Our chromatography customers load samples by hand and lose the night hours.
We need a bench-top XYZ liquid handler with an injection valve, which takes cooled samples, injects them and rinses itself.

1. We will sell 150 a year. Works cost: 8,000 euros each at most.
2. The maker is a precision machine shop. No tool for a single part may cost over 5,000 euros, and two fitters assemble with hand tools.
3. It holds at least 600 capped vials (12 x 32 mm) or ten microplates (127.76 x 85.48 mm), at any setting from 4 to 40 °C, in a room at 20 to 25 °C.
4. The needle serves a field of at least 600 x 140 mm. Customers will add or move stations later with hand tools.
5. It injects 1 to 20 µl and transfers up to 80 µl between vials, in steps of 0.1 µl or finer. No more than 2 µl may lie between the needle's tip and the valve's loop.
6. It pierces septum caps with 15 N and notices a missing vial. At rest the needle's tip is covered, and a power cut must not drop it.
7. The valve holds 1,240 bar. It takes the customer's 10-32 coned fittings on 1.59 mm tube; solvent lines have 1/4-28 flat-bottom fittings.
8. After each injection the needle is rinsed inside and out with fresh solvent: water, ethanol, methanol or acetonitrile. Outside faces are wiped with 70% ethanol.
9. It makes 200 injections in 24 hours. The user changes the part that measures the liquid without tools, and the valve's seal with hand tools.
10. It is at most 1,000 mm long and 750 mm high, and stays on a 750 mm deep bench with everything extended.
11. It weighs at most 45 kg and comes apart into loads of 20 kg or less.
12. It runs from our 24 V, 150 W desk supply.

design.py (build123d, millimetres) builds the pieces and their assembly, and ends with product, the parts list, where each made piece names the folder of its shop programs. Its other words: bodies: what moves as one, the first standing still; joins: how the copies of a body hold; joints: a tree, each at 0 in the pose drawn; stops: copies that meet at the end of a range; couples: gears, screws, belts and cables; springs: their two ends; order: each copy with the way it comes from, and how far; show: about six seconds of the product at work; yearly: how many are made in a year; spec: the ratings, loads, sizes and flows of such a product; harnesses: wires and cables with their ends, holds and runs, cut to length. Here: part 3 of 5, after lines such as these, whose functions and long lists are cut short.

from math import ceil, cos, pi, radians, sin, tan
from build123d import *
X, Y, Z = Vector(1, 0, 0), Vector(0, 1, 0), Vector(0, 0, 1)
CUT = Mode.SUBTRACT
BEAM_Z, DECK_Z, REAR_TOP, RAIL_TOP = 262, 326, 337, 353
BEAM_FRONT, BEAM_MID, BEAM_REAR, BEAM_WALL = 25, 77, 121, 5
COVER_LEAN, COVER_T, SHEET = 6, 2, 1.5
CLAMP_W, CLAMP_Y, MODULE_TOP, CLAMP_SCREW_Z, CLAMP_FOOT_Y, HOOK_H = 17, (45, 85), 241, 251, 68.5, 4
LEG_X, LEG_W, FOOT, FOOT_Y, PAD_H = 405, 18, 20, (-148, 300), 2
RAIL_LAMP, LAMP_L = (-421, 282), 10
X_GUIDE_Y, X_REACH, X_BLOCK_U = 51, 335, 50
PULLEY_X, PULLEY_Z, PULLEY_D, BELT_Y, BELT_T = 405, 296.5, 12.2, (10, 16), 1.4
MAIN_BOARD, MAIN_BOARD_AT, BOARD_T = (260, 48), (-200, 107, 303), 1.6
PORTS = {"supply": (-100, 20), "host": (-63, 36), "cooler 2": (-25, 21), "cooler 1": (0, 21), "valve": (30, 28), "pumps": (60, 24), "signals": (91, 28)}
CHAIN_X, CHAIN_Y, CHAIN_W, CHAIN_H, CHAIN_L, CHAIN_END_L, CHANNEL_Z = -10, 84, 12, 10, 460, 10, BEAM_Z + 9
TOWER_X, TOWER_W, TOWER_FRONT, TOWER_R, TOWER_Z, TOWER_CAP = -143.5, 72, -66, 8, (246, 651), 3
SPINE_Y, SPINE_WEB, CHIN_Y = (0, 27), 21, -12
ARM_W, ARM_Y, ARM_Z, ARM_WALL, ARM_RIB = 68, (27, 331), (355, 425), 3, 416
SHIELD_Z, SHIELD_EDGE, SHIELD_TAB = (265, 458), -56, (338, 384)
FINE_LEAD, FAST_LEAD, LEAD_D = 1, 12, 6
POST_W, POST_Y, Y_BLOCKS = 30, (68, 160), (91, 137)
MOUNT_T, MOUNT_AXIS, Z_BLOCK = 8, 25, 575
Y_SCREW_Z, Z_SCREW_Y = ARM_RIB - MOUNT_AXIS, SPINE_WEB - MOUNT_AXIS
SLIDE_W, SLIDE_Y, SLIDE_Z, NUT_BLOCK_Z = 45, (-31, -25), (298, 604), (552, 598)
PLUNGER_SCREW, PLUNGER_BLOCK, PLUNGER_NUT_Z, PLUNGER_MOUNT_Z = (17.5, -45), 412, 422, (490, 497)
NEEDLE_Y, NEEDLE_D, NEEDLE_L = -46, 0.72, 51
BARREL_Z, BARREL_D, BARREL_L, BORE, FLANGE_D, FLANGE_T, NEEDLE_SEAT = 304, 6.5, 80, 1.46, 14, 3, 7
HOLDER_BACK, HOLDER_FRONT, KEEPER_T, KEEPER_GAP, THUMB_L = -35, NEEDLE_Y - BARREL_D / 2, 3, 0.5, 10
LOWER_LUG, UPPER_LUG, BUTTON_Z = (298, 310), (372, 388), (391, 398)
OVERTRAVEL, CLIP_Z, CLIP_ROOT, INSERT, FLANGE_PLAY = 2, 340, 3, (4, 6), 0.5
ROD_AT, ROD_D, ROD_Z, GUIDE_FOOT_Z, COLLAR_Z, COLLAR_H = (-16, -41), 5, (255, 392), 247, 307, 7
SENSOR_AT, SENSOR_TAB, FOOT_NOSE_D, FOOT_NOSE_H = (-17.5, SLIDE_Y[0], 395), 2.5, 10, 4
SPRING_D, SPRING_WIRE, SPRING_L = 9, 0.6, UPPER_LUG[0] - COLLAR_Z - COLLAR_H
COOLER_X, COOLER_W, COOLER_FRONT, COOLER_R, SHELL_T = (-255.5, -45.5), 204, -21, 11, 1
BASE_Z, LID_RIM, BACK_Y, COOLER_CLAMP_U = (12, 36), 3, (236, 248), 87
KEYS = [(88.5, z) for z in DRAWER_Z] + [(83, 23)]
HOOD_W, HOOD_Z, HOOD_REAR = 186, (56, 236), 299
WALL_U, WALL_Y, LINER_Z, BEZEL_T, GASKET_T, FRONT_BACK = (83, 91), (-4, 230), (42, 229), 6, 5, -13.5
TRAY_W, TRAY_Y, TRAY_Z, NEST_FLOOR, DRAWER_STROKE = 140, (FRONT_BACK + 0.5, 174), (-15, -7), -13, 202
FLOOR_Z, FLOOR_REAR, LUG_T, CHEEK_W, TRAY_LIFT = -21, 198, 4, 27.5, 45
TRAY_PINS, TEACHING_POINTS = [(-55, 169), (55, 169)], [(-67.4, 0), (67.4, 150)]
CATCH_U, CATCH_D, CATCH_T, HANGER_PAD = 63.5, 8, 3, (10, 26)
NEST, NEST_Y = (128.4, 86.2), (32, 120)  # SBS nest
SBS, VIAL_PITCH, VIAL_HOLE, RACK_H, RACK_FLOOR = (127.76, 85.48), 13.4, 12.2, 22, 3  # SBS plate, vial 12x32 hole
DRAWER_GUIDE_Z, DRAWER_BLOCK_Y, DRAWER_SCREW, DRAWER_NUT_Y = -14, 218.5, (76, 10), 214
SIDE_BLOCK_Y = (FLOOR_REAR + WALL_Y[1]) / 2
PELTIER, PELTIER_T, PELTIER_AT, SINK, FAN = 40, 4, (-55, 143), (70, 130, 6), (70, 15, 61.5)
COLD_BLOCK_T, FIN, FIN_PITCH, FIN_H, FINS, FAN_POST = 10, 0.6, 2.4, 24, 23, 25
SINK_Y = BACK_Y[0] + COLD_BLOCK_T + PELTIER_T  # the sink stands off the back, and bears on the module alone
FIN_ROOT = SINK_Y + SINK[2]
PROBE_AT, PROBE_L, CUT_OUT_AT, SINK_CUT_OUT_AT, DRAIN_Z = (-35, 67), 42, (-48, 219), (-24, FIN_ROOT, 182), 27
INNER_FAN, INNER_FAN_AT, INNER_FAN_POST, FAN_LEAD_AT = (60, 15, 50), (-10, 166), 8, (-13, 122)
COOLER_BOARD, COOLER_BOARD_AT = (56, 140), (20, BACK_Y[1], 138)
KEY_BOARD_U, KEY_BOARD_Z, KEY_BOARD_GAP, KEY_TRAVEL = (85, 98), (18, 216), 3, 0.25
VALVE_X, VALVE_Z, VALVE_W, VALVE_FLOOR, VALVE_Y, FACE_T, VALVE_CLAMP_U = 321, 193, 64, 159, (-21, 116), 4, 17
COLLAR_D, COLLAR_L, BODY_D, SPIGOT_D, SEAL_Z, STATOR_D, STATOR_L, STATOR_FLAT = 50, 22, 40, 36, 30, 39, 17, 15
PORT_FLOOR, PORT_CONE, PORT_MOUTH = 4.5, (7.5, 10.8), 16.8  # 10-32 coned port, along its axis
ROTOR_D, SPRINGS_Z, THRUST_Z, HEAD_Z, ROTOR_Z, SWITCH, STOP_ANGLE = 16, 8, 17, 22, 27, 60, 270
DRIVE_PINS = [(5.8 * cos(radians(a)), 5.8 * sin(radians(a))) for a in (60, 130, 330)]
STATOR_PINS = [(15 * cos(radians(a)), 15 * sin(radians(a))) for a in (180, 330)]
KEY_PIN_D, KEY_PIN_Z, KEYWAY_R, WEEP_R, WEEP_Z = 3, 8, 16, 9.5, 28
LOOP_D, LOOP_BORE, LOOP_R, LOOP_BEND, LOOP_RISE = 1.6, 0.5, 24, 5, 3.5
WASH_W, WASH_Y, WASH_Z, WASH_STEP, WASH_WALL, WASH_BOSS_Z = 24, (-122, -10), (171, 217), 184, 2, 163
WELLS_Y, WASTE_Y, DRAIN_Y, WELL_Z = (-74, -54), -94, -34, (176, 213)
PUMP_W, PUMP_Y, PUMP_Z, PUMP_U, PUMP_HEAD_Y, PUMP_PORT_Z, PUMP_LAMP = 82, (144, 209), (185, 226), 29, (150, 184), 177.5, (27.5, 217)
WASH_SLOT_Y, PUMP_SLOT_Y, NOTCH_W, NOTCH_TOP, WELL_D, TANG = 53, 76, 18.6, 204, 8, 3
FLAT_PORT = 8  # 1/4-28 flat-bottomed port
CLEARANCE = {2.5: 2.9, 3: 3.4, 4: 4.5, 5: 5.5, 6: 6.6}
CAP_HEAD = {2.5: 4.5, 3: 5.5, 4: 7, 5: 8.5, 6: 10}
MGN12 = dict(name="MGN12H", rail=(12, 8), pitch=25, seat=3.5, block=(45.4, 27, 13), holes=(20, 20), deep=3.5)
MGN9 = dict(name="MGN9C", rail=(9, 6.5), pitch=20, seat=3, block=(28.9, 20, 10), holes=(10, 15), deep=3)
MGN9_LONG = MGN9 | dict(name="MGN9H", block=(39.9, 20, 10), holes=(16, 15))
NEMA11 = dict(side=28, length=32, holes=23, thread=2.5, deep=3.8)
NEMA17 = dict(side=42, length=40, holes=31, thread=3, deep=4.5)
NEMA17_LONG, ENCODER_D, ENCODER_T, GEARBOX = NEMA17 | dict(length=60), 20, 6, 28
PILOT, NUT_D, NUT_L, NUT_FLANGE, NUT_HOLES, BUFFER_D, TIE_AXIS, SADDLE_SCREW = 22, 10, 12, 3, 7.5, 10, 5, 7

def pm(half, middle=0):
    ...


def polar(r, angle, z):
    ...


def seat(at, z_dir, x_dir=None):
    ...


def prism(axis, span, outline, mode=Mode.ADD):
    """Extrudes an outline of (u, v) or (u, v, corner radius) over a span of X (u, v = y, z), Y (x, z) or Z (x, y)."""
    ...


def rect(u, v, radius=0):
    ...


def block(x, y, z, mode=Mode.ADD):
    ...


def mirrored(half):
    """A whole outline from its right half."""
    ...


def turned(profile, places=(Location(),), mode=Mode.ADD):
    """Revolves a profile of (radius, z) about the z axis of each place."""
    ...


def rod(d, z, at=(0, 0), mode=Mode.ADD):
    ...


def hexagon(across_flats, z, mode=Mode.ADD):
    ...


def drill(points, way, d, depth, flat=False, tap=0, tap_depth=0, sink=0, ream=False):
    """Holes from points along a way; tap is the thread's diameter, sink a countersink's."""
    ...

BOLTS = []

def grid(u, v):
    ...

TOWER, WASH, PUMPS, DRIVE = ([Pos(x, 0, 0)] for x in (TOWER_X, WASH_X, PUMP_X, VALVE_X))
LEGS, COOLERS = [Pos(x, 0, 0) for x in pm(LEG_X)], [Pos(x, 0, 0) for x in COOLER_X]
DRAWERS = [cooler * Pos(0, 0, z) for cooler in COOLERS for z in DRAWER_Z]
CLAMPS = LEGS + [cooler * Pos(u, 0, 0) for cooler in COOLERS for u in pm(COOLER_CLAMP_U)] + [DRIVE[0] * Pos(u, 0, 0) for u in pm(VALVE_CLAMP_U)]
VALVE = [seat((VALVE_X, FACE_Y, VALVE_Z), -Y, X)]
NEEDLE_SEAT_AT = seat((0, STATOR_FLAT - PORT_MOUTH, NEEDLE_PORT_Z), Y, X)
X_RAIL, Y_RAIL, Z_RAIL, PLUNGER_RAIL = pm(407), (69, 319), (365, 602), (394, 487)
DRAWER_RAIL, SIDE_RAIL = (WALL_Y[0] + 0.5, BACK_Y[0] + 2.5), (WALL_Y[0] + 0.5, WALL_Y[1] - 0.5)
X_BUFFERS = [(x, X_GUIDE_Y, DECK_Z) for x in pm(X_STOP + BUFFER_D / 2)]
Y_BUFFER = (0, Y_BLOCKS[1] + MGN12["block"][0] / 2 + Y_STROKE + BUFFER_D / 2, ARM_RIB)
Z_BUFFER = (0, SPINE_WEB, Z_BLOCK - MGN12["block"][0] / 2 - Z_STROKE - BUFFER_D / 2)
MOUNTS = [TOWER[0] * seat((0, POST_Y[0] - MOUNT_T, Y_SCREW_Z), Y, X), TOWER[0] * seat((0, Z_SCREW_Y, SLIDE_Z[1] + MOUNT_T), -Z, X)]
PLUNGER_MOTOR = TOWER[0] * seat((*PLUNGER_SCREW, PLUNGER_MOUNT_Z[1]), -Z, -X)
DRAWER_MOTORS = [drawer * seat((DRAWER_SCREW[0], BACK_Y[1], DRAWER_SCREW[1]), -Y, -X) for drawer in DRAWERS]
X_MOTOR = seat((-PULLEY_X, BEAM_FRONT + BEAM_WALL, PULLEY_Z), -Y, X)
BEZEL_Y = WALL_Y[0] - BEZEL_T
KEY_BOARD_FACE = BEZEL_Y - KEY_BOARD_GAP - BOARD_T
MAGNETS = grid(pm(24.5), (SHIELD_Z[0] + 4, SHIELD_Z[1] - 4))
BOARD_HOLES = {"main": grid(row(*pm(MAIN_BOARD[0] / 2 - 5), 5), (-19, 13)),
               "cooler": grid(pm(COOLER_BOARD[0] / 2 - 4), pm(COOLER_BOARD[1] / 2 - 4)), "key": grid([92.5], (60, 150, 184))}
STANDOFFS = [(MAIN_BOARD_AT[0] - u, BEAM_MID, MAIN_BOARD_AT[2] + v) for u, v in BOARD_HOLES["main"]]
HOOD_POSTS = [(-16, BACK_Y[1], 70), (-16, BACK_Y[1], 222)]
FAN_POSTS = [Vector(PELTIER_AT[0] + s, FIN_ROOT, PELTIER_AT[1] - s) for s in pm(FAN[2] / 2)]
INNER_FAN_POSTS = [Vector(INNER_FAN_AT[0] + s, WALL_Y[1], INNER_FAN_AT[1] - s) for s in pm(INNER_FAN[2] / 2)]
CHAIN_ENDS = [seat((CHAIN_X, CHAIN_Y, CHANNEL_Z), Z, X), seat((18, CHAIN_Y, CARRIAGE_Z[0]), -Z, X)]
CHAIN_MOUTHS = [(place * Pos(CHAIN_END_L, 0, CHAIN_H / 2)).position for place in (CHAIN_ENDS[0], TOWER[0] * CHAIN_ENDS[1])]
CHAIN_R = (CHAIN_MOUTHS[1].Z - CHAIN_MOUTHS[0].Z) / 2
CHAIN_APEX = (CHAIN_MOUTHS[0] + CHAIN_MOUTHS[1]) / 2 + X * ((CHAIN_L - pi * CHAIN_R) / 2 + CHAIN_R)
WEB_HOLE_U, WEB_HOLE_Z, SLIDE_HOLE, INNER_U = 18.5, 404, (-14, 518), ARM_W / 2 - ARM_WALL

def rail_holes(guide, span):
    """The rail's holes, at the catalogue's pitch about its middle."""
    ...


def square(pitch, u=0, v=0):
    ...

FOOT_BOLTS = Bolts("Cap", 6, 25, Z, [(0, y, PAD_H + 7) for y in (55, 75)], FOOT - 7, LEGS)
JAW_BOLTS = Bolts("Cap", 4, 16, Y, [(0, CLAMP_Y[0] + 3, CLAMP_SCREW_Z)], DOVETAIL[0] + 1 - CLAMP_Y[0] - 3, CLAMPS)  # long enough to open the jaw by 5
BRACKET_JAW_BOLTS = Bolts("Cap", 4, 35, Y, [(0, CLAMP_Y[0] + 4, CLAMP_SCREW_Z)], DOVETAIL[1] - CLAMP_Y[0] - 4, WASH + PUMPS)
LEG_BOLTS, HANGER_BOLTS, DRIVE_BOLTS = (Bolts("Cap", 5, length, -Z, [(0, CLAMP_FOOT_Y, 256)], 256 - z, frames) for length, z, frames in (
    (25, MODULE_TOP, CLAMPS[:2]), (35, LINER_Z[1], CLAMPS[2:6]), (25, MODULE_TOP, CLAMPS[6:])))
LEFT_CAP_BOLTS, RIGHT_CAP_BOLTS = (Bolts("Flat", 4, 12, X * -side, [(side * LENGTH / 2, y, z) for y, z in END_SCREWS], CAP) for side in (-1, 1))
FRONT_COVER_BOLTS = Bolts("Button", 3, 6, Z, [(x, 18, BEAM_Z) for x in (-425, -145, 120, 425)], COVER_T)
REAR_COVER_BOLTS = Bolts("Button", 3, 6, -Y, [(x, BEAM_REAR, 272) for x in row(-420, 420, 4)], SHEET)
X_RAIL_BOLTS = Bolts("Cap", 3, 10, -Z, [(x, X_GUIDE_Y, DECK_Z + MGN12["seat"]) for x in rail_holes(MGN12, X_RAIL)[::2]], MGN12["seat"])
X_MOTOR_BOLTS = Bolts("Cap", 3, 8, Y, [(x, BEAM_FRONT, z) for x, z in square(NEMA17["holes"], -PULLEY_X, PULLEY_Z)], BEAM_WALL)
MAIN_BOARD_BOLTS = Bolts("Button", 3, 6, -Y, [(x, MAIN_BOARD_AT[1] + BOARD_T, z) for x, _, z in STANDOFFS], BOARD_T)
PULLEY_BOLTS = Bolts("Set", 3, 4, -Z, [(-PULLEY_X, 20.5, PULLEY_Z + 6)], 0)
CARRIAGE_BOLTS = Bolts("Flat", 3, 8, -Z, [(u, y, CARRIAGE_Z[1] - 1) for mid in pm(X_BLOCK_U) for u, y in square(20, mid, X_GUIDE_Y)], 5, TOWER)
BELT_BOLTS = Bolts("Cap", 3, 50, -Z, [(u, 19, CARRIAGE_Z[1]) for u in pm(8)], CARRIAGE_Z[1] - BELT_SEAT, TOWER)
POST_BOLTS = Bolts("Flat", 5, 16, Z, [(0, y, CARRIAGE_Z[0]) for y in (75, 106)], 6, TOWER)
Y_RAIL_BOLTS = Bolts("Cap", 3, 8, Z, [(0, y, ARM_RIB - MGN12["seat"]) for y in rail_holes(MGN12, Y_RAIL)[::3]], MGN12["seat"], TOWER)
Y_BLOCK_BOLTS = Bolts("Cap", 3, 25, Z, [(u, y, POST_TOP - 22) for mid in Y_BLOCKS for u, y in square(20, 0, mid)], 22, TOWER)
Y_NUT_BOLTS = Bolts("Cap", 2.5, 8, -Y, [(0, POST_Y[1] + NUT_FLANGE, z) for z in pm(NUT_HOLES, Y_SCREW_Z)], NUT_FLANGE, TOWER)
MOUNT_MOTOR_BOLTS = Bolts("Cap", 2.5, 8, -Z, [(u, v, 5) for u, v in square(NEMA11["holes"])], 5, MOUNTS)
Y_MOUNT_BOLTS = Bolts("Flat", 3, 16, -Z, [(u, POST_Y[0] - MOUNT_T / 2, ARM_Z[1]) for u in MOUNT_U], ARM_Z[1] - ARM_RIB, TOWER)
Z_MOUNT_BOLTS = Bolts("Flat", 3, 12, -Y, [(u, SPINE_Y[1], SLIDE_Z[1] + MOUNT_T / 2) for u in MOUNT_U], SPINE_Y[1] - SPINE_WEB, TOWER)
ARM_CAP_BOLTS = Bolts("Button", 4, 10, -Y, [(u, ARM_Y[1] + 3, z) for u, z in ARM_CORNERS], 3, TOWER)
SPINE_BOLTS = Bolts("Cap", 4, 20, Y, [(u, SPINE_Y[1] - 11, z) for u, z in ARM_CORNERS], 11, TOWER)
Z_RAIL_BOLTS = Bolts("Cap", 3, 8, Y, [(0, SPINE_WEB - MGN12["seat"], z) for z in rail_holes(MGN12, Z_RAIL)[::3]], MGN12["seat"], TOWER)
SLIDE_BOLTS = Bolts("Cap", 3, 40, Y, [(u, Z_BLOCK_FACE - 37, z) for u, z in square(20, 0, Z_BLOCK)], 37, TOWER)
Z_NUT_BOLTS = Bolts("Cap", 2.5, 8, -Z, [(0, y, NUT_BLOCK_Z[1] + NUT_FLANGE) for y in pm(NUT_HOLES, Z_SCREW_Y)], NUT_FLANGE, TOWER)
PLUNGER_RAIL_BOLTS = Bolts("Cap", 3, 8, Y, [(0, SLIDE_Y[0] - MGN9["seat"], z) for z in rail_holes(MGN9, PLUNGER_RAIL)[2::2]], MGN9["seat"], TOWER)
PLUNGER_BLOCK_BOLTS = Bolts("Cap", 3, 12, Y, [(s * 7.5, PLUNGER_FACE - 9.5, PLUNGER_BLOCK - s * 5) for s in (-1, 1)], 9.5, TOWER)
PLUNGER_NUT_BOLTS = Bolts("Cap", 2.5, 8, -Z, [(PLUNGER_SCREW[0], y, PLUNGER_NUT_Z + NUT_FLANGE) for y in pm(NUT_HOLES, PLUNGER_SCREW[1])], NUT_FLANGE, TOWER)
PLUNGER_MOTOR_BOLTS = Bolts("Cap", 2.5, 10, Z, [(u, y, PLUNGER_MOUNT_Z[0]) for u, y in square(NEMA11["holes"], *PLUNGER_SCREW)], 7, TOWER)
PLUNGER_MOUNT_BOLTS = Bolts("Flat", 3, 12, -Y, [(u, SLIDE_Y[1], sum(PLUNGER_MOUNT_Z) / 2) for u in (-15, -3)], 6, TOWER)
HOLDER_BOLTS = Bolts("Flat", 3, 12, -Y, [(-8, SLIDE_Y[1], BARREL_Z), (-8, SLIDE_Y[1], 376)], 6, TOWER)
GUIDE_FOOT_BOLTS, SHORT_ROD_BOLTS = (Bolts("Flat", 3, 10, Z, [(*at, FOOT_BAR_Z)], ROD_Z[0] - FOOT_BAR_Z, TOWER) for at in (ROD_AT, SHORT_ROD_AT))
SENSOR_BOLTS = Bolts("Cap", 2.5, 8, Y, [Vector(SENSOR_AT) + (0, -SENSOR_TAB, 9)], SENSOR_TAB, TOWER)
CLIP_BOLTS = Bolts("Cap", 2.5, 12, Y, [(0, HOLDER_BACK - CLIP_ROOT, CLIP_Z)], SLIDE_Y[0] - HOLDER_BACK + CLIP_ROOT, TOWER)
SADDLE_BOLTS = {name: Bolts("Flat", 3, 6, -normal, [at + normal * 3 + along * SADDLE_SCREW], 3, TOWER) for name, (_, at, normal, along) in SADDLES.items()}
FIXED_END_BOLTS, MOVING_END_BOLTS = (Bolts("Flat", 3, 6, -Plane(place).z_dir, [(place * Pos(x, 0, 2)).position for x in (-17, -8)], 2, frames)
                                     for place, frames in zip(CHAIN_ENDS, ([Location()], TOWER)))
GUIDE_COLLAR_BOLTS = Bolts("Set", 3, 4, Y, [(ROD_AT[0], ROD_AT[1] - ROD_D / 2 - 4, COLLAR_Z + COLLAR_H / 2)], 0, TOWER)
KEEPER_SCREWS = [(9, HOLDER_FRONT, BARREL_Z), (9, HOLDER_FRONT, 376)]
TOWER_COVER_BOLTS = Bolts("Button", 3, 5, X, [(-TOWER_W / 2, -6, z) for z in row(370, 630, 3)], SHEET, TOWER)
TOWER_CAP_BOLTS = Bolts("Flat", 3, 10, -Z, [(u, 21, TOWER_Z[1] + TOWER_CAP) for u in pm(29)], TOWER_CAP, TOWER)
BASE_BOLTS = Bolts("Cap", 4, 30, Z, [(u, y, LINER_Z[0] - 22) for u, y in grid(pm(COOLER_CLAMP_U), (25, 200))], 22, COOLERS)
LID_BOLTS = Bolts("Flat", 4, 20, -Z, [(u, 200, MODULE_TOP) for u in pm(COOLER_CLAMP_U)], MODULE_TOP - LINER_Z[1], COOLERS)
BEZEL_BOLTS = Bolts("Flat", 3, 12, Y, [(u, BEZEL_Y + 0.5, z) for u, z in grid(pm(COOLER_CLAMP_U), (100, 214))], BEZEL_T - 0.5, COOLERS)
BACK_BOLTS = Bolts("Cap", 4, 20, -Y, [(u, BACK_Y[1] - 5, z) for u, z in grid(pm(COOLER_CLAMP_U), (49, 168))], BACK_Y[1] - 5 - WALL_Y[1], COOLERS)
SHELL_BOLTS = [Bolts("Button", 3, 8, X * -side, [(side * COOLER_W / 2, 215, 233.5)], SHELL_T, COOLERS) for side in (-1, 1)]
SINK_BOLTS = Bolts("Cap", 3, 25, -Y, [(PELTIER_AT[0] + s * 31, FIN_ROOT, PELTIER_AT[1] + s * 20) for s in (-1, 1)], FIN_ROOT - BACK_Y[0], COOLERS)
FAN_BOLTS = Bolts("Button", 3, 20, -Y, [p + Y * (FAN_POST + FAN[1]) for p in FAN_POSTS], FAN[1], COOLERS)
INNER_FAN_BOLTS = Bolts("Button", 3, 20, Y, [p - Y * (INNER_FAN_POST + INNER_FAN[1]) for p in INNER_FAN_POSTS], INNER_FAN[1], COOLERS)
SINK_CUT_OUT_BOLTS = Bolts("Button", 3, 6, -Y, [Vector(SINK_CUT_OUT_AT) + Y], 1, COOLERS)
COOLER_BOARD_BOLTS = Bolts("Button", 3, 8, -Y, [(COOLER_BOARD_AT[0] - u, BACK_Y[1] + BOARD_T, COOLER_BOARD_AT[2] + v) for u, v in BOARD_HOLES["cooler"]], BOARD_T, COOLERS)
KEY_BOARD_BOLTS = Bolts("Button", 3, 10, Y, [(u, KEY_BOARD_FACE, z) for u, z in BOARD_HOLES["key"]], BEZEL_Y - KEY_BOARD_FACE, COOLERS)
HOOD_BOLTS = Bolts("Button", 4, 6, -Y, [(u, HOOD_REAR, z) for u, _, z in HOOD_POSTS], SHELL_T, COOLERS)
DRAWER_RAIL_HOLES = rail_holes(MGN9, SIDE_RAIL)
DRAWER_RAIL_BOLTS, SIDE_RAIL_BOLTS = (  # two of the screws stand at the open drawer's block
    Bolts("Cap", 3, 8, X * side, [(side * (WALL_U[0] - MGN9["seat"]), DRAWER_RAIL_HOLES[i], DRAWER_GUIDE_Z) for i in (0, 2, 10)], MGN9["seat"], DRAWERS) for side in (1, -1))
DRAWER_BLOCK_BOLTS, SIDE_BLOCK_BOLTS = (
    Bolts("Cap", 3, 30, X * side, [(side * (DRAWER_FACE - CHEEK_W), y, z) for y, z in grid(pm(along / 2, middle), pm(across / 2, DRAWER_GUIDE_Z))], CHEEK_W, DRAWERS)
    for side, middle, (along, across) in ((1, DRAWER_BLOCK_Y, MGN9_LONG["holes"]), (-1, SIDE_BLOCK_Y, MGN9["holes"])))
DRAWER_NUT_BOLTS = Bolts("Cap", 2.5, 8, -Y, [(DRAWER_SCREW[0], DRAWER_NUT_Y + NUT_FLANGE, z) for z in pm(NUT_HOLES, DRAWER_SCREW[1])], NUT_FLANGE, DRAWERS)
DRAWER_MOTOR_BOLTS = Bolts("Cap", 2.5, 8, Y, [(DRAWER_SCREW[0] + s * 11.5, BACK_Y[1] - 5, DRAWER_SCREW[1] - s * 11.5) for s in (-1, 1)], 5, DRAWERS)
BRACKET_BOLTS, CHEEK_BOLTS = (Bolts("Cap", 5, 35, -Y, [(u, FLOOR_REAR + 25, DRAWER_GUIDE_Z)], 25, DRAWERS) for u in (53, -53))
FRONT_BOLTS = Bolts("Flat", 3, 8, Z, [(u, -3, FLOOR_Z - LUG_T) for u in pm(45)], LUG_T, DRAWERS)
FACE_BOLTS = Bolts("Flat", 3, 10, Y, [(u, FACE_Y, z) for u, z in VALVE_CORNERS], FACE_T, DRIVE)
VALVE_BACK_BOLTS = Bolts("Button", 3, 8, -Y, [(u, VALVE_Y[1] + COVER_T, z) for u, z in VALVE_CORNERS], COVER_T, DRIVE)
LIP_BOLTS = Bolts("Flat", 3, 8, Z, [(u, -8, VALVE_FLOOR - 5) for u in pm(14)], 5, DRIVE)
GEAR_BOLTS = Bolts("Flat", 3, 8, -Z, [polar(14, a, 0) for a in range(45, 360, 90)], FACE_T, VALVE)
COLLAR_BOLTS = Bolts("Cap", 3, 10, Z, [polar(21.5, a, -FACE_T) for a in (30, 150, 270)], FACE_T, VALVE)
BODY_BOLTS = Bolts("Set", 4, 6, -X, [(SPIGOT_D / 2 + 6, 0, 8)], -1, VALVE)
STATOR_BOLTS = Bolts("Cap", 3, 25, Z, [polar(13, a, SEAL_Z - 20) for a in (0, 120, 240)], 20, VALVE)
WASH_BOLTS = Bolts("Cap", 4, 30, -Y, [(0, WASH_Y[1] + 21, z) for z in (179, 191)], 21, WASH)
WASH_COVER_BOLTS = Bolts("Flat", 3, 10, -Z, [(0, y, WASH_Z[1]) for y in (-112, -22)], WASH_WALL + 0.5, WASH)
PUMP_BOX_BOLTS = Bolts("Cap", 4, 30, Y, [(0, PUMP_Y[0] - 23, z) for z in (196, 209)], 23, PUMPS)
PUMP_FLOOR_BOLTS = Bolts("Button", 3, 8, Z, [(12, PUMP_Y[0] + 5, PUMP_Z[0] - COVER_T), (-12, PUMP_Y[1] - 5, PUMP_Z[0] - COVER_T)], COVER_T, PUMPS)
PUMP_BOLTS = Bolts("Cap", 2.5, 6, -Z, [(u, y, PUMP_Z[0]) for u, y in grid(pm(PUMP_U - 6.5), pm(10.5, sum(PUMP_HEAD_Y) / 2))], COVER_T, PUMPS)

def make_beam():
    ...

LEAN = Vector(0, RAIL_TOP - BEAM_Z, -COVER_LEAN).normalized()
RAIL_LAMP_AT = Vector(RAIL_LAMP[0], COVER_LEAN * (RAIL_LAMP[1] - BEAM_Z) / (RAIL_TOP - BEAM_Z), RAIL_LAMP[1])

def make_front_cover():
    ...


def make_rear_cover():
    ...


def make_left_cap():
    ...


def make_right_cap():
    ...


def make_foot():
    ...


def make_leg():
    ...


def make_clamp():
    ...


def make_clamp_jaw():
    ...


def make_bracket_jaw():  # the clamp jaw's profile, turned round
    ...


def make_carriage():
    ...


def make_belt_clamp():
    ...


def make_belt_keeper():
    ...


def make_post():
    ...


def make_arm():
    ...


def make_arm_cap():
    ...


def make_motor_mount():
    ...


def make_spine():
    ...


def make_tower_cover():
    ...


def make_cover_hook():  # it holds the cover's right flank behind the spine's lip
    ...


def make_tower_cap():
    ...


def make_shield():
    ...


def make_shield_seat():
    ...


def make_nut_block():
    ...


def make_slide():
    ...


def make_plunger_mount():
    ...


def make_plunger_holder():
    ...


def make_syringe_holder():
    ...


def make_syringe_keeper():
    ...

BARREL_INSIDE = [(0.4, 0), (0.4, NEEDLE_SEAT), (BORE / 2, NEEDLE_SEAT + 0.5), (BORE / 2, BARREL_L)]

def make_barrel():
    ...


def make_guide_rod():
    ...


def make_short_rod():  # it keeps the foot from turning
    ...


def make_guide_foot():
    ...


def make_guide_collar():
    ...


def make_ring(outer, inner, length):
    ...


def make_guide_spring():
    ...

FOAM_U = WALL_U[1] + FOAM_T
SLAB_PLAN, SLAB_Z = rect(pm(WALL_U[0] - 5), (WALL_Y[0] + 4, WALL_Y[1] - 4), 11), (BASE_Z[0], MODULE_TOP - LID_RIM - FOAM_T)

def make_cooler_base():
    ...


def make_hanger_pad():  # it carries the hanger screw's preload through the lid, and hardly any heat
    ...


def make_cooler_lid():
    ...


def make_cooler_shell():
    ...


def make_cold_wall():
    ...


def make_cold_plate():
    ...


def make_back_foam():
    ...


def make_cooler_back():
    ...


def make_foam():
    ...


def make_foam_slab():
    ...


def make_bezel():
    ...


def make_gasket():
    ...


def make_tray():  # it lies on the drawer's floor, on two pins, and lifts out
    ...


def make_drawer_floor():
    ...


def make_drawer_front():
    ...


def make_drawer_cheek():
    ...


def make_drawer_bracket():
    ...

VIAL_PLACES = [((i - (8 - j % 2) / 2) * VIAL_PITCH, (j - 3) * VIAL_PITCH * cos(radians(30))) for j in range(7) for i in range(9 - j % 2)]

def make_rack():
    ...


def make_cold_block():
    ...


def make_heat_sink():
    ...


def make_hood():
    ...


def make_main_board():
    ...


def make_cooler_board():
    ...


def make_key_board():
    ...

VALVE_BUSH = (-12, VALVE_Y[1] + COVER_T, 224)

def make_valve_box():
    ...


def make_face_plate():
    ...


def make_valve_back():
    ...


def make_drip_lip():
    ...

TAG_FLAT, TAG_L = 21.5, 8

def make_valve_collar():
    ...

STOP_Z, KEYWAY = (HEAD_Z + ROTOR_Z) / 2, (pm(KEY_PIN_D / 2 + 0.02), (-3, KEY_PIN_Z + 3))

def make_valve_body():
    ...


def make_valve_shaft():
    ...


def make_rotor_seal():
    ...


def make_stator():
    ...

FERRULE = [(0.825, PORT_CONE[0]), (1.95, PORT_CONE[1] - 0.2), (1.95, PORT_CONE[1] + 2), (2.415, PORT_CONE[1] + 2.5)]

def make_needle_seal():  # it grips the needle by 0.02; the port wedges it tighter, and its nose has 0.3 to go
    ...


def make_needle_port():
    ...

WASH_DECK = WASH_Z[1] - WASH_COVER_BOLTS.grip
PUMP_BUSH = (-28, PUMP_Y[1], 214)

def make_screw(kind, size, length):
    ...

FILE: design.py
def screws(name):
    joints = [b for b in BOLTS if b.name == name]
    screw = make_screw(joints[0].kind, joints[0].size, joints[0].length)
    return [frame * seat(p, -b.way) * screw for b in joints for frame in b.frames for p in b.points]


def make_rail(guide, span, holes=None):
    (wide, high), holes = guide["rail"], holes or rail_holes(guide, span)
    with BuildPart() as part:
        block(span, pm(wide / 2), (0, high))
        for side in pm(wide / 2):
            block(span, pm(0.6, side), (high - 3, high - 1.5), CUT)
        drill([(x, 0, high) for x in holes], -Z, 6, high - guide["seat"], flat=True)
        drill([(x, 0, high) for x in holes], -Z, 3.5, high)
    return part.part


def make_guide_block(guide):
    (length, wide, top), (rail, high) = guide["block"], guide["rail"]
    side = rail / 2 + 0.03
    with BuildPart() as part:
        prism(X, pm(length / 2), mirrored([(wide / 2, top), (wide / 2, 2), (side, 2), (side, high - 2.97), (side - 0.6, high - 2.97),
                                           (side - 0.6, high - 1.53), (side, high - 1.53), (side, high + 0.2)]))
        drill([(u, v, top) for u, v in grid(*(pm(pitch / 2) for pitch in guide["holes"]))], -Z, 3, guide["deep"] + 1, flat=True)
    return part.part


def make_stepper(size, back=0):
    """A stepper behind its face, with its encoder at the rear and its socket at +x; back is the length of a gearbox."""
    half, rear = size["side"] / 2, -back - size["length"]
    with BuildPart() as part:
        prism(Z, (rear, -back), rect(pm(half), pm(half), 2))
        block((half, half + 4), pm(9), (rear + 1, rear + 7))
        rod(ENCODER_D, (rear - ENCODER_T, rear))
        if back:
            rod(SPIGOT_D, (-back, 0))
        rod(PILOT - 0.05, (0, 2))
        rod(8 if back else 5.05, (-10, 2), mode=CUT)
        holes = [polar(14, a, 0) for a in range(45, 360, 90)] if back else [(u, v, 0) for u, v in square(size["holes"])]
        drill(holes, -Z, size["thread"], size["deep"] + 0.5, flat=True)
    return part.part


def make_lead_screw(length):  # the part of a motor that turns
    with BuildPart() as part:
        rod(5, (-10, 2.2))
        rod(LEAD_D, (2.2, length))
    return part.part


def make_lead_nut():
    with BuildPart() as part:
        prism(Z, (0, NUT_FLANGE), rect(pm(10), pm(6), 4))
        rod(NUT_D, (-NUT_L, 0))
        rod(LEAD_D, (-NUT_L, NUT_FLANGE), mode=CUT)
        for x in pm(NUT_HOLES):
            rod(CLEARANCE[2.5], (0, NUT_FLANGE), (x, 0), CUT)
    return part.part


def make_x_shaft():
    with BuildPart() as part:
        rod(5, (-10, 21))
        block(pm(3), (2, 3), (4, 21), CUT)
    return part.part


def make_valve_spindle():
    with BuildPart() as part:
        rod(7.95, (-10, FACE_T + 5.5))
        for y in pm(TANG / 2 + 2):
            block(pm(5), pm(2, y), (FACE_T + 0.5, FACE_T + 6), CUT)
    return part.part


def make_pulley(hub):
    """On the motor's axis, z forward from its face."""
    near, far = (BEAM_FRONT + BEAM_WALL - y for y in (BELT_Y[1] + 0.5, BELT_Y[0] - 0.5))
    with BuildPart() as part:
        rod(PULLEY_D, (near - 1 - hub, far))
        for z in (near - 1, far):
            rod(16, (z, z + 1))
        rod(5 if hub else 5.05, (0, far + 1), mode=CUT)
        if hub:
            drill([(0, 7, BEAM_FRONT + BEAM_WALL - PULLEY_BOLTS.points[0].Y)], -Y, 3, 6, flat=True)
    return part.part


def make_idler_stud():
    with BuildPart() as part:
        turned([(0, 0), (2, 0), (2, BEAM_WALL), (4, BEAM_WALL), (4, 12.4), (2.5, 12.4), (2.5, 21.6), (4, 21.6), (4, 23.6), (0, 23.6)])
    return part.part


def make_belt():  # its teeth and those of the pulleys are left off
    with BuildPart() as part:
        with BuildSketch(Plane.XZ.offset(-BELT_Y[1])):
            SlotCenterToCenter(2 * PULLEY_X, PULLEY_D + 2 * BELT_T)
            SlotCenterToCenter(2 * PULLEY_X, PULLEY_D, mode=CUT)
        extrude(amount=BELT_Y[1] - BELT_Y[0])
    return part.part


def make_round(*steps, bore=0):
    """Cylinders of (diameter, from, to) on one axis."""
    with BuildPart() as part:
        for d, *span in steps:
            rod(d, span)
        if bore:
            rod(bore, (-500, 500), mode=CUT)
    return part.part


def make_standoff(size, length, stud=5):
    with BuildPart() as part:
        hexagon(CAP_HEAD[size], (0, length))
        rod(size, (-stud, 0))
        rod(size, (length - 7, length), mode=CUT)
    return part.part


def make_box(x, y, z, radius=0):
    with BuildPart() as part:
        prism(Z, z, rect(pm(x / 2), pm(y / 2), radius))
    return part.part


def make_fan(side, depth, holes):
    with BuildPart() as part:
        prism(Z, (0, depth), rect(pm(side / 2), pm(side / 2), 4))
        rod(side - 3, (0, depth), mode=CUT)
        rod(26, (1, depth))
        block(pm(side / 2), pm(2), (depth - 2, depth))
        for at in square(holes):
            rod(CLEARANCE[3], (0, depth), at, CUT)
    return part.part


def make_air_probe():
    with BuildPart() as part:
        hexagon(7, (0, 8))
        rod(4, (-6, 0))
        rod(3, (-PROBE_L, -6))
    return part.part


def make_tabbed(wide, body, high, tab, thick, hole, at):
    """A small unit that lies along y, with a screw tab."""
    with BuildPart() as part:
        block(pm(wide / 2), body, (0, high))
        block(pm(wide / 2), tab, (0, thick))
        rod(hole, (0, thick), (0, at), CUT)
    return part.part


def make_barrel_clip():
    span, throat, tip = pm(3, CLIP_Z), BARREL_D / 2 - 0.3, HOLDER_FRONT + KEEPER_GAP
    with BuildPart() as part:
        block(pm(4.4), (tip, HOLDER_BACK), span)
        prism(Z, span, mirrored([(throat + 0.7, tip), (throat, tip + 1), (throat, HOLDER_BACK - CLIP_ROOT)]), CUT)
        rod(BARREL_D, span, (0, NEEDLE_Y), CUT)
        drill(CLIP_BOLTS.points, Y, CLEARANCE[2.5], CLIP_ROOT)
    return part.part


def make_key_switch():
    with BuildPart() as part:
        block(pm(3), pm(3), (0, 3.5))
        rod(4.6, (2 - KEY_TRAVEL, 2.8), mode=CUT)
        rod(3.6, (2.8, 3.5), mode=CUT)
    return part.part


def make_chain_end():  # the bundle is tied to it
    with BuildPart() as part:
        block((-22, CHAIN_END_L), pm(CHAIN_W / 2), (0, 2))
        for y in pm(CHAIN_W / 2 - 0.75):
            block((2, CHAIN_END_L), pm(0.75, y), (2, CHAIN_H))
        drill([(CHAIN_END_L - 3.5, -CHAIN_W / 2, CHAIN_H / 2)], Y, 3.1, CHAIN_W)
        drill([p - CHAIN_ENDS[0].position for p in FIXED_END_BOLTS.points], -Z, CLEARANCE[3], 2, sink=6.8)
    return part.part


def make_energy_chain():  # its bend rolls to the right of the main board; its links are drawn as one tube
    (fixed, _, low), (moving, _, high) = CHAIN_MOUTHS
    bend = CHAIN_APEX.X - CHAIN_R
    with BuildPart() as part:
        with BuildLine(Plane.XZ.offset(-CHAIN_Y)) as path:
            Line((fixed, low), (bend, low))
            TangentArc((bend, low), (bend, high), tangent=X)
            Line((bend, high), (moving, high))
        with BuildSketch(Plane((fixed, CHAIN_Y, low), x_dir=Y, z_dir=X)):
            Rectangle(CHAIN_W, CHAIN_H)
            Rectangle(CHAIN_W - 3, CHAIN_H - 3, mode=CUT)
        sweep(path=path.wire())
        for (x, z), side in grid(((fixed, low), (moving, high)), (-1, 1)):  # the end links' pivots snap into the brackets
            block(pm(6, x), pm(0.6, CHAIN_Y + side * (CHAIN_W / 2 - 2.1)), pm(2.5, z))
            turned(rect((0, 1.5), (0, 1.2)), [seat((x - 3.5, CHAIN_Y + side * (CHAIN_W / 2 - 1.5), z), Y * side)])
    return part.part


def make_light_key():  # it brings the base's status lamp to the front
    return make_round((2.9, COOLER_FRONT - KEY_BOARD_FACE + 1.2, 0), (4.2, 0, 0.5))


def make_ferrule_nut():  # nut and ferrule are drawn as one
    with BuildPart() as part:
        turned([(0, PORT_CONE[0]), *FERRULE, (2.415, 22), (0, 22)])
        hexagon(6.35, (22, 27.5))
        rod(LOOP_D, (0, 30), mode=CUT)
    return part.part


def make_flat_fitting(head, bore):
    """A 1/4-28 fitting, seated on its port's floor; the head is a round or a hexagon of (size, from, to), and a spout may follow."""
    shape, size, low, top, spout = head
    with BuildPart() as part:
        rod(5, (-FLAT_PORT, -5.5))
        rod(6.35, (-5.5, low))
        shape(size, (low, top))
        if spout:
            turned([(0, top), (2, top), (2, top + 5), (2.6, top + 5), (1.8, top + spout), (0, top + spout)])
        if bore:
            rod(bore, (-FLAT_PORT, top + spout), mode=CUT)
    return part.part


def make_pump():
    half, drop = (PUMP_HEAD_Y[1] - PUMP_HEAD_Y[0]) / 2, PUMP_Z[0] - COVER_T - PUMP_PORT_Z
    with BuildPart() as part:
        prism(Z, (-2 * drop, 0), rect(pm(10), pm(half), 2))
        rod(13.8, (0, 24))
        for side in (-1, 1):
            drill([(0, side * half, -drop)], Y * -side, 6.35, FLAT_PORT, flat=True)
        drill([(0, -half, -drop)], Y, 1.5, 2 * half)
        drill([(u, y, 0) for u, y in grid(pm(6.5), pm(10.5))], -Z, 2.5, 5, flat=True)
    return part.part


def make_snap_bush(hole, wall, length, head, bore):
    r, barb = hole / 2 - 0.05, -wall - 0.1
    with BuildPart() as part:
        turned([(bore / 2, -length), (r - 0.2, -length), (r + 0.45, barb), (r, barb), (r, 0), (head / 2, 0), (head / 2, 1.5), (bore / 2, 1.5)])
    return part.part


def make_tie_mount():
    with BuildPart() as part:
        prism(Z, (0, 3), rect(pm(5), pm(5), 1))
        block(pm(1.6), pm(5), (1, 2.2), CUT)
    return part.part


def make_tie_saddle():
    with BuildPart() as part:
        prism(Z, (0, 3), rect((-4, SADDLE_SCREW + 5), pm(5), 1))
        block(pm(1.6), pm(5), (1, 2.2), CUT)
        drill([(SADDLE_SCREW, 0, 3)], -Z, CLEARANCE[3], 3, sink=6.8)
    return part.part


def make_vial():
    with BuildPart() as part:
        turned([(0, 0), (5.8, 0), (5.8, 22), (4.2, 25), (4.2, 26), (5.5, 26), (5.5, 32), (0.4, 32), (0.4, 30), (3, 30), (3, 24.5), (4.8, 21.5), (4.8, 1), (0, 1)])
    return part.part


def make_microplate():
    with BuildPart() as part:
        prism(Z, (0, 2.41), rect(pm(SBS[0] / 2), pm(SBS[1] / 2), 3.2))
        prism(Z, (2.41, 14.35), rect(pm(61.8), pm(40.7), 2))
        with Locations((0, 0, 14.35)), GridLocations(9, 9, 12, 8):
            Hole(3.3, 11)
    return part.part


# ---- Where the other pieces stand
PAD_Y = (FOOT_Y[0] + 12, FOOT_Y[1] - 12)
X_GUIDE = seat((0, X_GUIDE_Y, DECK_Z), Z, X)
Y_GUIDE, Z_GUIDE, PLUNGER_GUIDE = (TOWER[0] * seat(*place) for place in (((0, 0, ARM_RIB), -Z, Y), ((0, SPINE_WEB, 0), -Y, Z), ((0, SLIDE_Y[0], 0), -Y, Z)))
DRAWER_GUIDE, SIDE_GUIDE = (seat((side * WALL_U[0], 0, DRAWER_GUIDE_Z), X * -side, Y) for side in (1, -1))
KEY_SWITCHES = [c * seat((u, KEY_BOARD_FACE, z), -Y, X) for c in COOLERS for u, z in KEYS[:3]]
IDLER = Pos(2 * PULLEY_X, 0, 0) * X_MOTOR
SYRINGE = TOWER[0] * Pos(0, NEEDLE_Y, BARREL_Z)
GEARMOTOR = VALVE[0] * Pos(0, 0, -FACE_T)
RACK = DRAWERS[-1] * Pos(0, NEST_Y[0], NEST_FLOOR)
LEAD_LENGTH = {"Y": ARM_Y[1] - 4 - POST_Y[0] + MOUNT_T, "Z": 220, "Plunger": 96, "Drawer": BACK_Y[1] - WALL_Y[0] - 2}
BUTTON = (BUTTON_Z[0] - BARREL_Z, BUTTON_Z[1] - BARREL_Z)
PUMP_AT = [PUMPS[0] * Pos(u, sum(PUMP_HEAD_Y) / 2, PUMP_Z[0] - COVER_T) for u in pm(PUMP_U)]
NUT_HEAD, TUBE_D = 16.5, 3.2
TUBE_NUTS = [*(WASH[0] * seat((0, y, WASH_BOSS_Z), -Z) for y in WELLS_Y),
             *(PUMPS[0] * seat((u, y, PUMP_PORT_Z), way) for y, way in zip(PUMP_HEAD_Y, (-Y, Y)) for u in pm(PUMP_U))]
LOOM_Z = 279
TIES = {  # the copy that a tie mount is stuck on, its place, its normal and the way of the bundle
    "nose": ("Arm-1", Vector(TOWER_X - INNER_U, 75, WEB_HOLE_Z), X, Y), "sensor": ("Slide-1", Vector(TOWER_X + SENSOR_AT[0], SLIDE_Y[0], 465), -Y, Z),
    **{name: ("Spine-1", Vector(TOWER_X + side * 32, 9, z), X * -side, Z) for name, side, z in (("left 1", -1, 435), ("right 1", 1, 435), ("right 2", 1, 508),
                                                                                                       ("right 3", 1, 580))},
    **{f"loom {i}": ("Rear cover-1", Vector(x, BEAM_REAR, LOOM_Z), Y, X) for i, x in enumerate((-220, -120, 20, 150, 280), 1)},
    **{f"lid {i}": (f"Cooler lid-{i}", Vector(x + COOLER_BOARD_AT[0], 215, MODULE_TOP), Z, Y) for i, x in enumerate(COOLER_X, 1)},
    "cord": ("Cooler lid-2", Vector(MAIN_BOARD_AT[0] - PORTS["supply"][0], 228, MODULE_TOP), Z, Y)}
BUSHES = [DRIVE[0] * seat(VALVE_BUSH, Y), PUMPS[0] * seat(PUMP_BUSH, Y)]


def copies(piece, places):
    return [place * piece for place in places]


if __name__ == "__main__":
    small_motor = make_stepper(NEMA11)
    assembly = Compound(children=[
        make_beam(),  # Beam-1
        make_front_cover(),  # Front cover-1
        make_rear_cover(),  # Rear cover-1
        make_left_cap(),  # Left cap-1
        make_right_cap(),  # Right cap-1

        *copies(make_foot(), LEGS),  # Foot
        *copies(make_leg(), LEGS),  # Leg
        *copies(make_round((16, -PAD_H, 0)), [leg * Pos(0, y, PAD_H) for leg in LEGS for y in PAD_Y]),  # Pad
        *copies(make_clamp(), CLAMPS),  # Clamp
        *copies(make_clamp_jaw(), CLAMPS),  # Clamp jaw
        *copies(make_bracket_jaw(), WASH + PUMPS),  # Bracket jaw
        seat(RAIL_LAMP_AT, -LEAN) * make_round((3.9, -LAMP_L, 0), (5, 0, 1)),  # Status lamp-1
        X_GUIDE * make_rail(MGN12, X_RAIL),  # X rail-1
        *copies(make_guide_block(MGN12), [X_GUIDE * Pos(x, 0, 0) for x in pm(X_BLOCK_U, TOWER_X)]),  # X block
        *copies(make_round((BUFFER_D, 0, 9), (4, -4, 0)), [*(Pos(p) for p in X_BUFFERS), TOWER[0] * seat(Y_BUFFER, -Z), TOWER[0] * seat(Z_BUFFER, -Y)]),  # Buffer
        X_MOTOR * make_stepper(NEMA17),  # X motor-1
        X_MOTOR * make_x_shaft(),  # X shaft-1
        X_MOTOR * make_pulley(6.5),  # Pulley-1
        IDLER * make_pulley(0),  # Idler-1
        IDLER * make_idler_stud(),  # Idler stud-1
        Pos(0, 0, PULLEY_Z) * make_belt(),  # Belt-1
        *copies(make_standoff(3, MAIN_BOARD_AT[1] - BEAM_MID), [seat(p, Y) for p in STANDOFFS]),  # Standoff
        *copies(make_chain_end(), [CHAIN_ENDS[0], TOWER[0] * CHAIN_ENDS[1]]),  # Chain end
        make_energy_chain(),  # Energy chain-1
        seat(MAIN_BOARD_AT, Y, -X) * make_main_board(),  # Main board-1
        TOWER[0] * make_carriage(),  # Carriage-1
        TOWER[0] * make_belt_clamp(),  # Belt clamp-1
        TOWER[0] * make_belt_keeper(),  # Belt keeper-1
        TOWER[0] * make_post(),  # Post-1
        TOWER[0] * make_arm(),  # Arm-1
        TOWER[0] * make_arm_cap(),  # Arm cap-1
        Y_GUIDE * make_rail(MGN12, Y_RAIL),  # Y rail-1
        *copies(make_guide_block(MGN12), [Y_GUIDE * Pos(y, 0, 0) for y in Y_BLOCKS]),  # Y block
        *copies(make_motor_mount(), MOUNTS),  # Motor mount
        MOUNTS[0] * Rot(0, 0, 90) * small_motor,  # Y motor-1
        MOUNTS[0] * make_lead_screw(LEAD_LENGTH["Y"]),  # Y screw-1
        *copies(make_lead_nut(), [*(d * seat((DRAWER_SCREW[0], DRAWER_NUT_Y, DRAWER_SCREW[1]), Y, Z) for d in DRAWERS),
                                  TOWER[0] * seat((0, POST_Y[1], Y_SCREW_Z), Y, Z)]),  # Fast nut
        *copies(make_lead_nut(), [TOWER[0] * seat(p, Z, Y) for p in ((0, Z_SCREW_Y, NUT_BLOCK_Z[1]), (*PLUNGER_SCREW, PLUNGER_NUT_Z))]),  # Fine nut
        TOWER[0] * make_spine(),  # Spine-1
        TOWER[0] * make_tower_cover(),  # Tower cover-1
        *copies(make_cover_hook(), [TOWER[0] * Pos(0, 0, z) for z in (375, 560)]),  # Cover hook
        TOWER[0] * make_tower_cap(),  # Tower cap-1
        TOWER[0] * make_shield(),  # Shield-1
        *copies(make_shield_seat(), [TOWER[0] * Pos(0, 0, z) for z in (SHIELD_Z[0] - 3, SHIELD_Z[1] + 3)]),  # Shield seat
        *copies(make_round((3, 0, SHEET)), [TOWER[0] * seat((u, TOWER_FRONT, z), Y) for u, z in MAGNETS]),  # Magnet
        Z_GUIDE * make_rail(MGN12, Z_RAIL),  # Z rail-1
        Z_GUIDE * Pos(Z_BLOCK, 0, 0) * make_guide_block(MGN12),  # Z block-1
        MOUNTS[1] * Rot(0, 0, 90) * small_motor,  # Z motor-1
        MOUNTS[1] * make_lead_screw(LEAD_LENGTH["Z"]),  # Z screw-1
        TOWER[0] * make_nut_block(),  # Nut block-1
        TOWER[0] * make_slide(),  # Slide-1
        PLUNGER_GUIDE * make_rail(MGN9, PLUNGER_RAIL),  # Plunger rail-1
        PLUNGER_GUIDE * Pos(PLUNGER_BLOCK, 0, 0) * make_guide_block(MGN9),  # Plunger block-1
        TOWER[0] * make_plunger_mount(),  # Plunger mount-1
        PLUNGER_MOTOR * small_motor,  # Plunger motor-1
        PLUNGER_MOTOR * make_lead_screw(LEAD_LENGTH["Plunger"]),  # Plunger screw-1
        TOWER[0] * make_plunger_holder(),  # Plunger holder-1
        TOWER[0] * make_syringe_holder(),  # Syringe holder-1
        TOWER[0] * make_syringe_keeper(),  # Syringe keeper-1
        TOWER[0] * make_barrel_clip(),  # Barrel clip-1
        *copies(make_round((INSERT[0], -INSERT[1], 0), bore=3), [TOWER[0] * seat(Vector(p) + Y * KEEPER_GAP, -Y) for p in KEEPER_SCREWS]),  # Thread insert
        *copies(make_round((3, -THUMB_L, 0), (9, 0, 3)), [TOWER[0] * seat(p, -Y) for p in (
            *(Vector(p) - Y * KEEPER_T for p in KEEPER_SCREWS), (0, NEEDLE_Y - 3 - THUMB_L, sum(BUTTON_Z) / 2))]),  # Thumb screw
        SYRINGE * make_barrel(),  # Barrel-1
        SYRINGE * make_round((NEEDLE_D, -NEEDLE_L, NEEDLE_SEAT), bore=0.41),  # Needle-1
        SYRINGE * make_round((BORE, BARREL_INSIDE[2][1], NEEDLE_SEAT + 5), (1.2, NEEDLE_SEAT + 5, BUTTON[0]), (6, *BUTTON)),  # Plunger-1
        TOWER[0] * make_guide_rod(),  # Guide rod-1
        TOWER[0] * make_short_rod(),  # Short rod-1
        TOWER[0] * seat(SENSOR_AT, -Y, X) * make_tabbed(8, pm(4), 6.5, (4, 14), SENSOR_TAB, CLEARANCE[2.5], 9),  # Vial sensor-1
        TOWER[0] * make_guide_foot(),  # Guide foot-1
        TOWER[0] * make_guide_collar(),  # Guide collar-1
        TOWER[0] * Pos(*ROD_AT, UPPER_LUG[0] - SPRING_L) * make_guide_spring(),  # Guide spring-1
        *copies(make_cooler_base(), COOLERS),  # Cooler base
        *copies(make_cooler_lid(), COOLERS),  # Cooler lid
        *copies(make_cooler_shell(), COOLERS),  # Cooler shell
        *copies(make_cooler_back(), COOLERS),  # Cooler back
        *copies(make_cold_wall(), [c * Pos(u, 0, 0) for c in COOLERS for u in (0, -sum(WALL_U))]),  # Cold wall
        *copies(make_foam(), [c * Pos(u, 0, 0) for c in COOLERS for u in (0, -WALL_U[1] - FOAM_U)]),  # Foam
        *copies(make_cold_plate(), COOLERS),  # Cold plate
        *copies(make_foam_slab(), [c * Pos(0, 0, z) for c in COOLERS for z in SLAB_Z]),  # Foam slab
        *copies(make_back_foam(), COOLERS),  # Back foam
        *copies(make_hanger_pad(), CLAMPS[2:6]),  # Hanger pad
        *copies(make_bezel(), COOLERS),  # Bezel
        *copies(make_gasket(), COOLERS),  # Gasket
        *copies(make_cold_block(), COOLERS),  # Cold block
        *copies(make_box(PELTIER, PELTIER, (-PELTIER_T, 0)), [c * seat((PELTIER_AT[0], SINK_Y, PELTIER_AT[1]), Y, X) for c in COOLERS]),  # Peltier module
        *copies(make_heat_sink(), COOLERS),  # Heat sink
        *copies(make_standoff(3, FAN_POST), [c * seat(p, Y) for c in COOLERS for p in FAN_POSTS]),  # Fan post
        *copies(make_fan(*FAN), [c * seat((PELTIER_AT[0], FIN_ROOT + FAN_POST, PELTIER_AT[1]), Y, X) for c in COOLERS]),  # Fan
        *copies(make_standoff(3, INNER_FAN_POST), [c * seat(p, -Y) for c in COOLERS for p in INNER_FAN_POSTS]),  # Inner fan post
        *copies(make_fan(*INNER_FAN), [c * seat((INNER_FAN_AT[0], WALL_Y[1] - INNER_FAN_POST, INNER_FAN_AT[1]), -Y, X) for c in COOLERS]),  # Inner fan
        *copies(make_air_probe(), [c * seat((PROBE_AT[0], BACK_Y[1], PROBE_AT[1]), Y) for c in COOLERS]),  # Thermistor
        *copies(make_tabbed(7, (4, 20), 4, pm(4), 1, CLEARANCE[3], 0), [c * seat(SINK_CUT_OUT_AT, Y, -X) for c in COOLERS]),  # Sink cut-out
        *copies(make_standoff(4, 10), [c * seat((CUT_OUT_AT[0], BACK_Y[0], CUT_OUT_AT[1]), Y) for c in COOLERS]),  # Thermal cut-out
        *copies(make_hood(), COOLERS),  # Hood
        *copies(make_standoff(4, HOOD_REAR - SHELL_T - BACK_Y[1], 8), [c * seat(p, Y) for c in COOLERS for p in HOOD_POSTS]),  # Hood post
        *copies(make_cooler_board(), [c * seat(COOLER_BOARD_AT, Y, -X) for c in COOLERS]),  # Cooler board
        *copies(make_key_board(), [c * seat((0, BEZEL_Y - KEY_BOARD_GAP, 0), -Y, X) for c in COOLERS]),  # Key board
        *copies(make_ring(6, 3.2, KEY_BOARD_GAP), [c * seat((u, BEZEL_Y, z), -Y) for c in COOLERS for u, z in BOARD_HOLES["key"]]),  # Board spacer
        *copies(make_key_switch(), KEY_SWITCHES),  # Key switch
        *copies(make_round((4.5, 2, 2.8), (3.5, 2.8, 7)), KEY_SWITCHES),  # Key stem
        *copies(make_light_key(), [c * seat((KEYS[3][0], COOLER_FRONT, KEYS[3][1]), -Y, X) for c in COOLERS]),  # Light key
        *copies(make_tray(), DRAWERS),  # Tray
        *copies(make_drawer_floor(), DRAWERS),  # Drawer floor
        *copies(make_round((3, 0, 10)), [d * Pos(*at, FLOOR_Z) for d in DRAWERS for at in TRAY_PINS]),  # Tray pin
        *copies(make_drawer_front(), DRAWERS),  # Drawer front
        *copies(make_drawer_bracket(), DRAWERS),  # Drawer bracket
        *copies(make_drawer_cheek(), DRAWERS),  # Drawer cheek
        *copies(make_round((CATCH_D, 0, CATCH_T)), [d * seat((CATCH_U, WALL_Y[1], DRAWER_GUIDE_Z), way) for way in (-Y, Y) for d in DRAWERS]),  # Catch magnet
        *copies(make_rail(MGN9, SIDE_RAIL), [d * SIDE_GUIDE for d in DRAWERS]),  # Side rail
        *copies(make_guide_block(MGN9), [d * SIDE_GUIDE * Pos(SIDE_BLOCK_Y, 0, 0) for d in DRAWERS]),  # Side block
        *copies(make_rail(MGN9, DRAWER_RAIL, DRAWER_RAIL_HOLES), [d * DRAWER_GUIDE for d in DRAWERS]),  # Drawer rail
        *copies(make_guide_block(MGN9_LONG), [d * DRAWER_GUIDE * Pos(DRAWER_BLOCK_Y, 0, 0) for d in DRAWERS]),  # Drawer block
        *copies(small_motor, DRAWER_MOTORS),  # Drawer motor
        *copies(make_lead_screw(LEAD_LENGTH["Drawer"]), DRAWER_MOTORS),  # Drawer screw
        RACK * make_rack(),  # Rack-1
        RACK * Pos(*VIAL_PLACES[21], RACK_FLOOR) * make_vial(),  # Vial-1
        DRAWERS[-1] * Pos(0, NEST_Y[1], NEST_FLOOR) * make_microplate(),  # Microplate-1
        DRIVE[0] * make_valve_box(),  # Valve box-1
        VALVE[0] * make_face_plate(),  # Face plate-1
        DRIVE[0] * make_valve_back(),  # Valve back-1
        DRIVE[0] * make_drip_lip(),  # Drip lip-1
        GEARMOTOR * Rot(0, 0, 90) * make_stepper(NEMA17_LONG, GEARBOX),  # Valve motor-1
        GEARMOTOR * make_valve_spindle(),  # Valve spindle-1
        VALVE[0] * make_valve_collar(),  # Valve collar-1
        VALVE[0] * Pos(0, TAG_FLAT + 2.75, 0) * make_box(25, 5.5, (0, TAG_L), 0.5),  # Valve tag-1
        VALVE[0] * make_valve_body(),  # Valve body-1
        VALVE[0] * make_round((10.04, 2, SPRINGS_Z), bore=8.05),  # Valve bush-1
        VALVE[0] * make_round((ROTOR_D, SPRINGS_Z, THRUST_Z), bore=8.2),  # Disc springs-1
        VALVE[0] * make_round((ROTOR_D, THRUST_Z, HEAD_Z), bore=8),  # Thrust bearing-1
        VALVE[0] * make_valve_shaft(),  # Valve shaft-1
        *copies(make_round((2, 0, 6)), [VALVE[0] * Pos(u, v, ROTOR_Z - 4) for u, v in DRIVE_PINS]),  # Drive pin
        VALVE[0] * seat(polar(7, STOP_ANGLE, STOP_Z), polar(1, STOP_ANGLE, 0)) * make_round((2, 0, 12)),  # Stop pin-1
        VALVE[0] * make_rotor_seal(),  # Rotor seal-1
        VALVE[0] * make_stator(),  # Stator-1
        *copies(make_round((2, 0, 6)), [VALVE[0] * Pos(u, v, SEAL_Z - 3.5) for u, v in STATOR_PINS]),  # Stator pin
        VALVE[0] * seat((-KEYWAY_R - 0.3, 0, KEY_PIN_Z), -X) * make_round((KEY_PIN_D, 0, 8)),  # Key pin-1
        VALVE[0] * NEEDLE_SEAT_AT * make_needle_seal(),  # Needle seal-1
        VALVE[0] * NEEDLE_SEAT_AT * make_needle_port(),  # Needle port-1
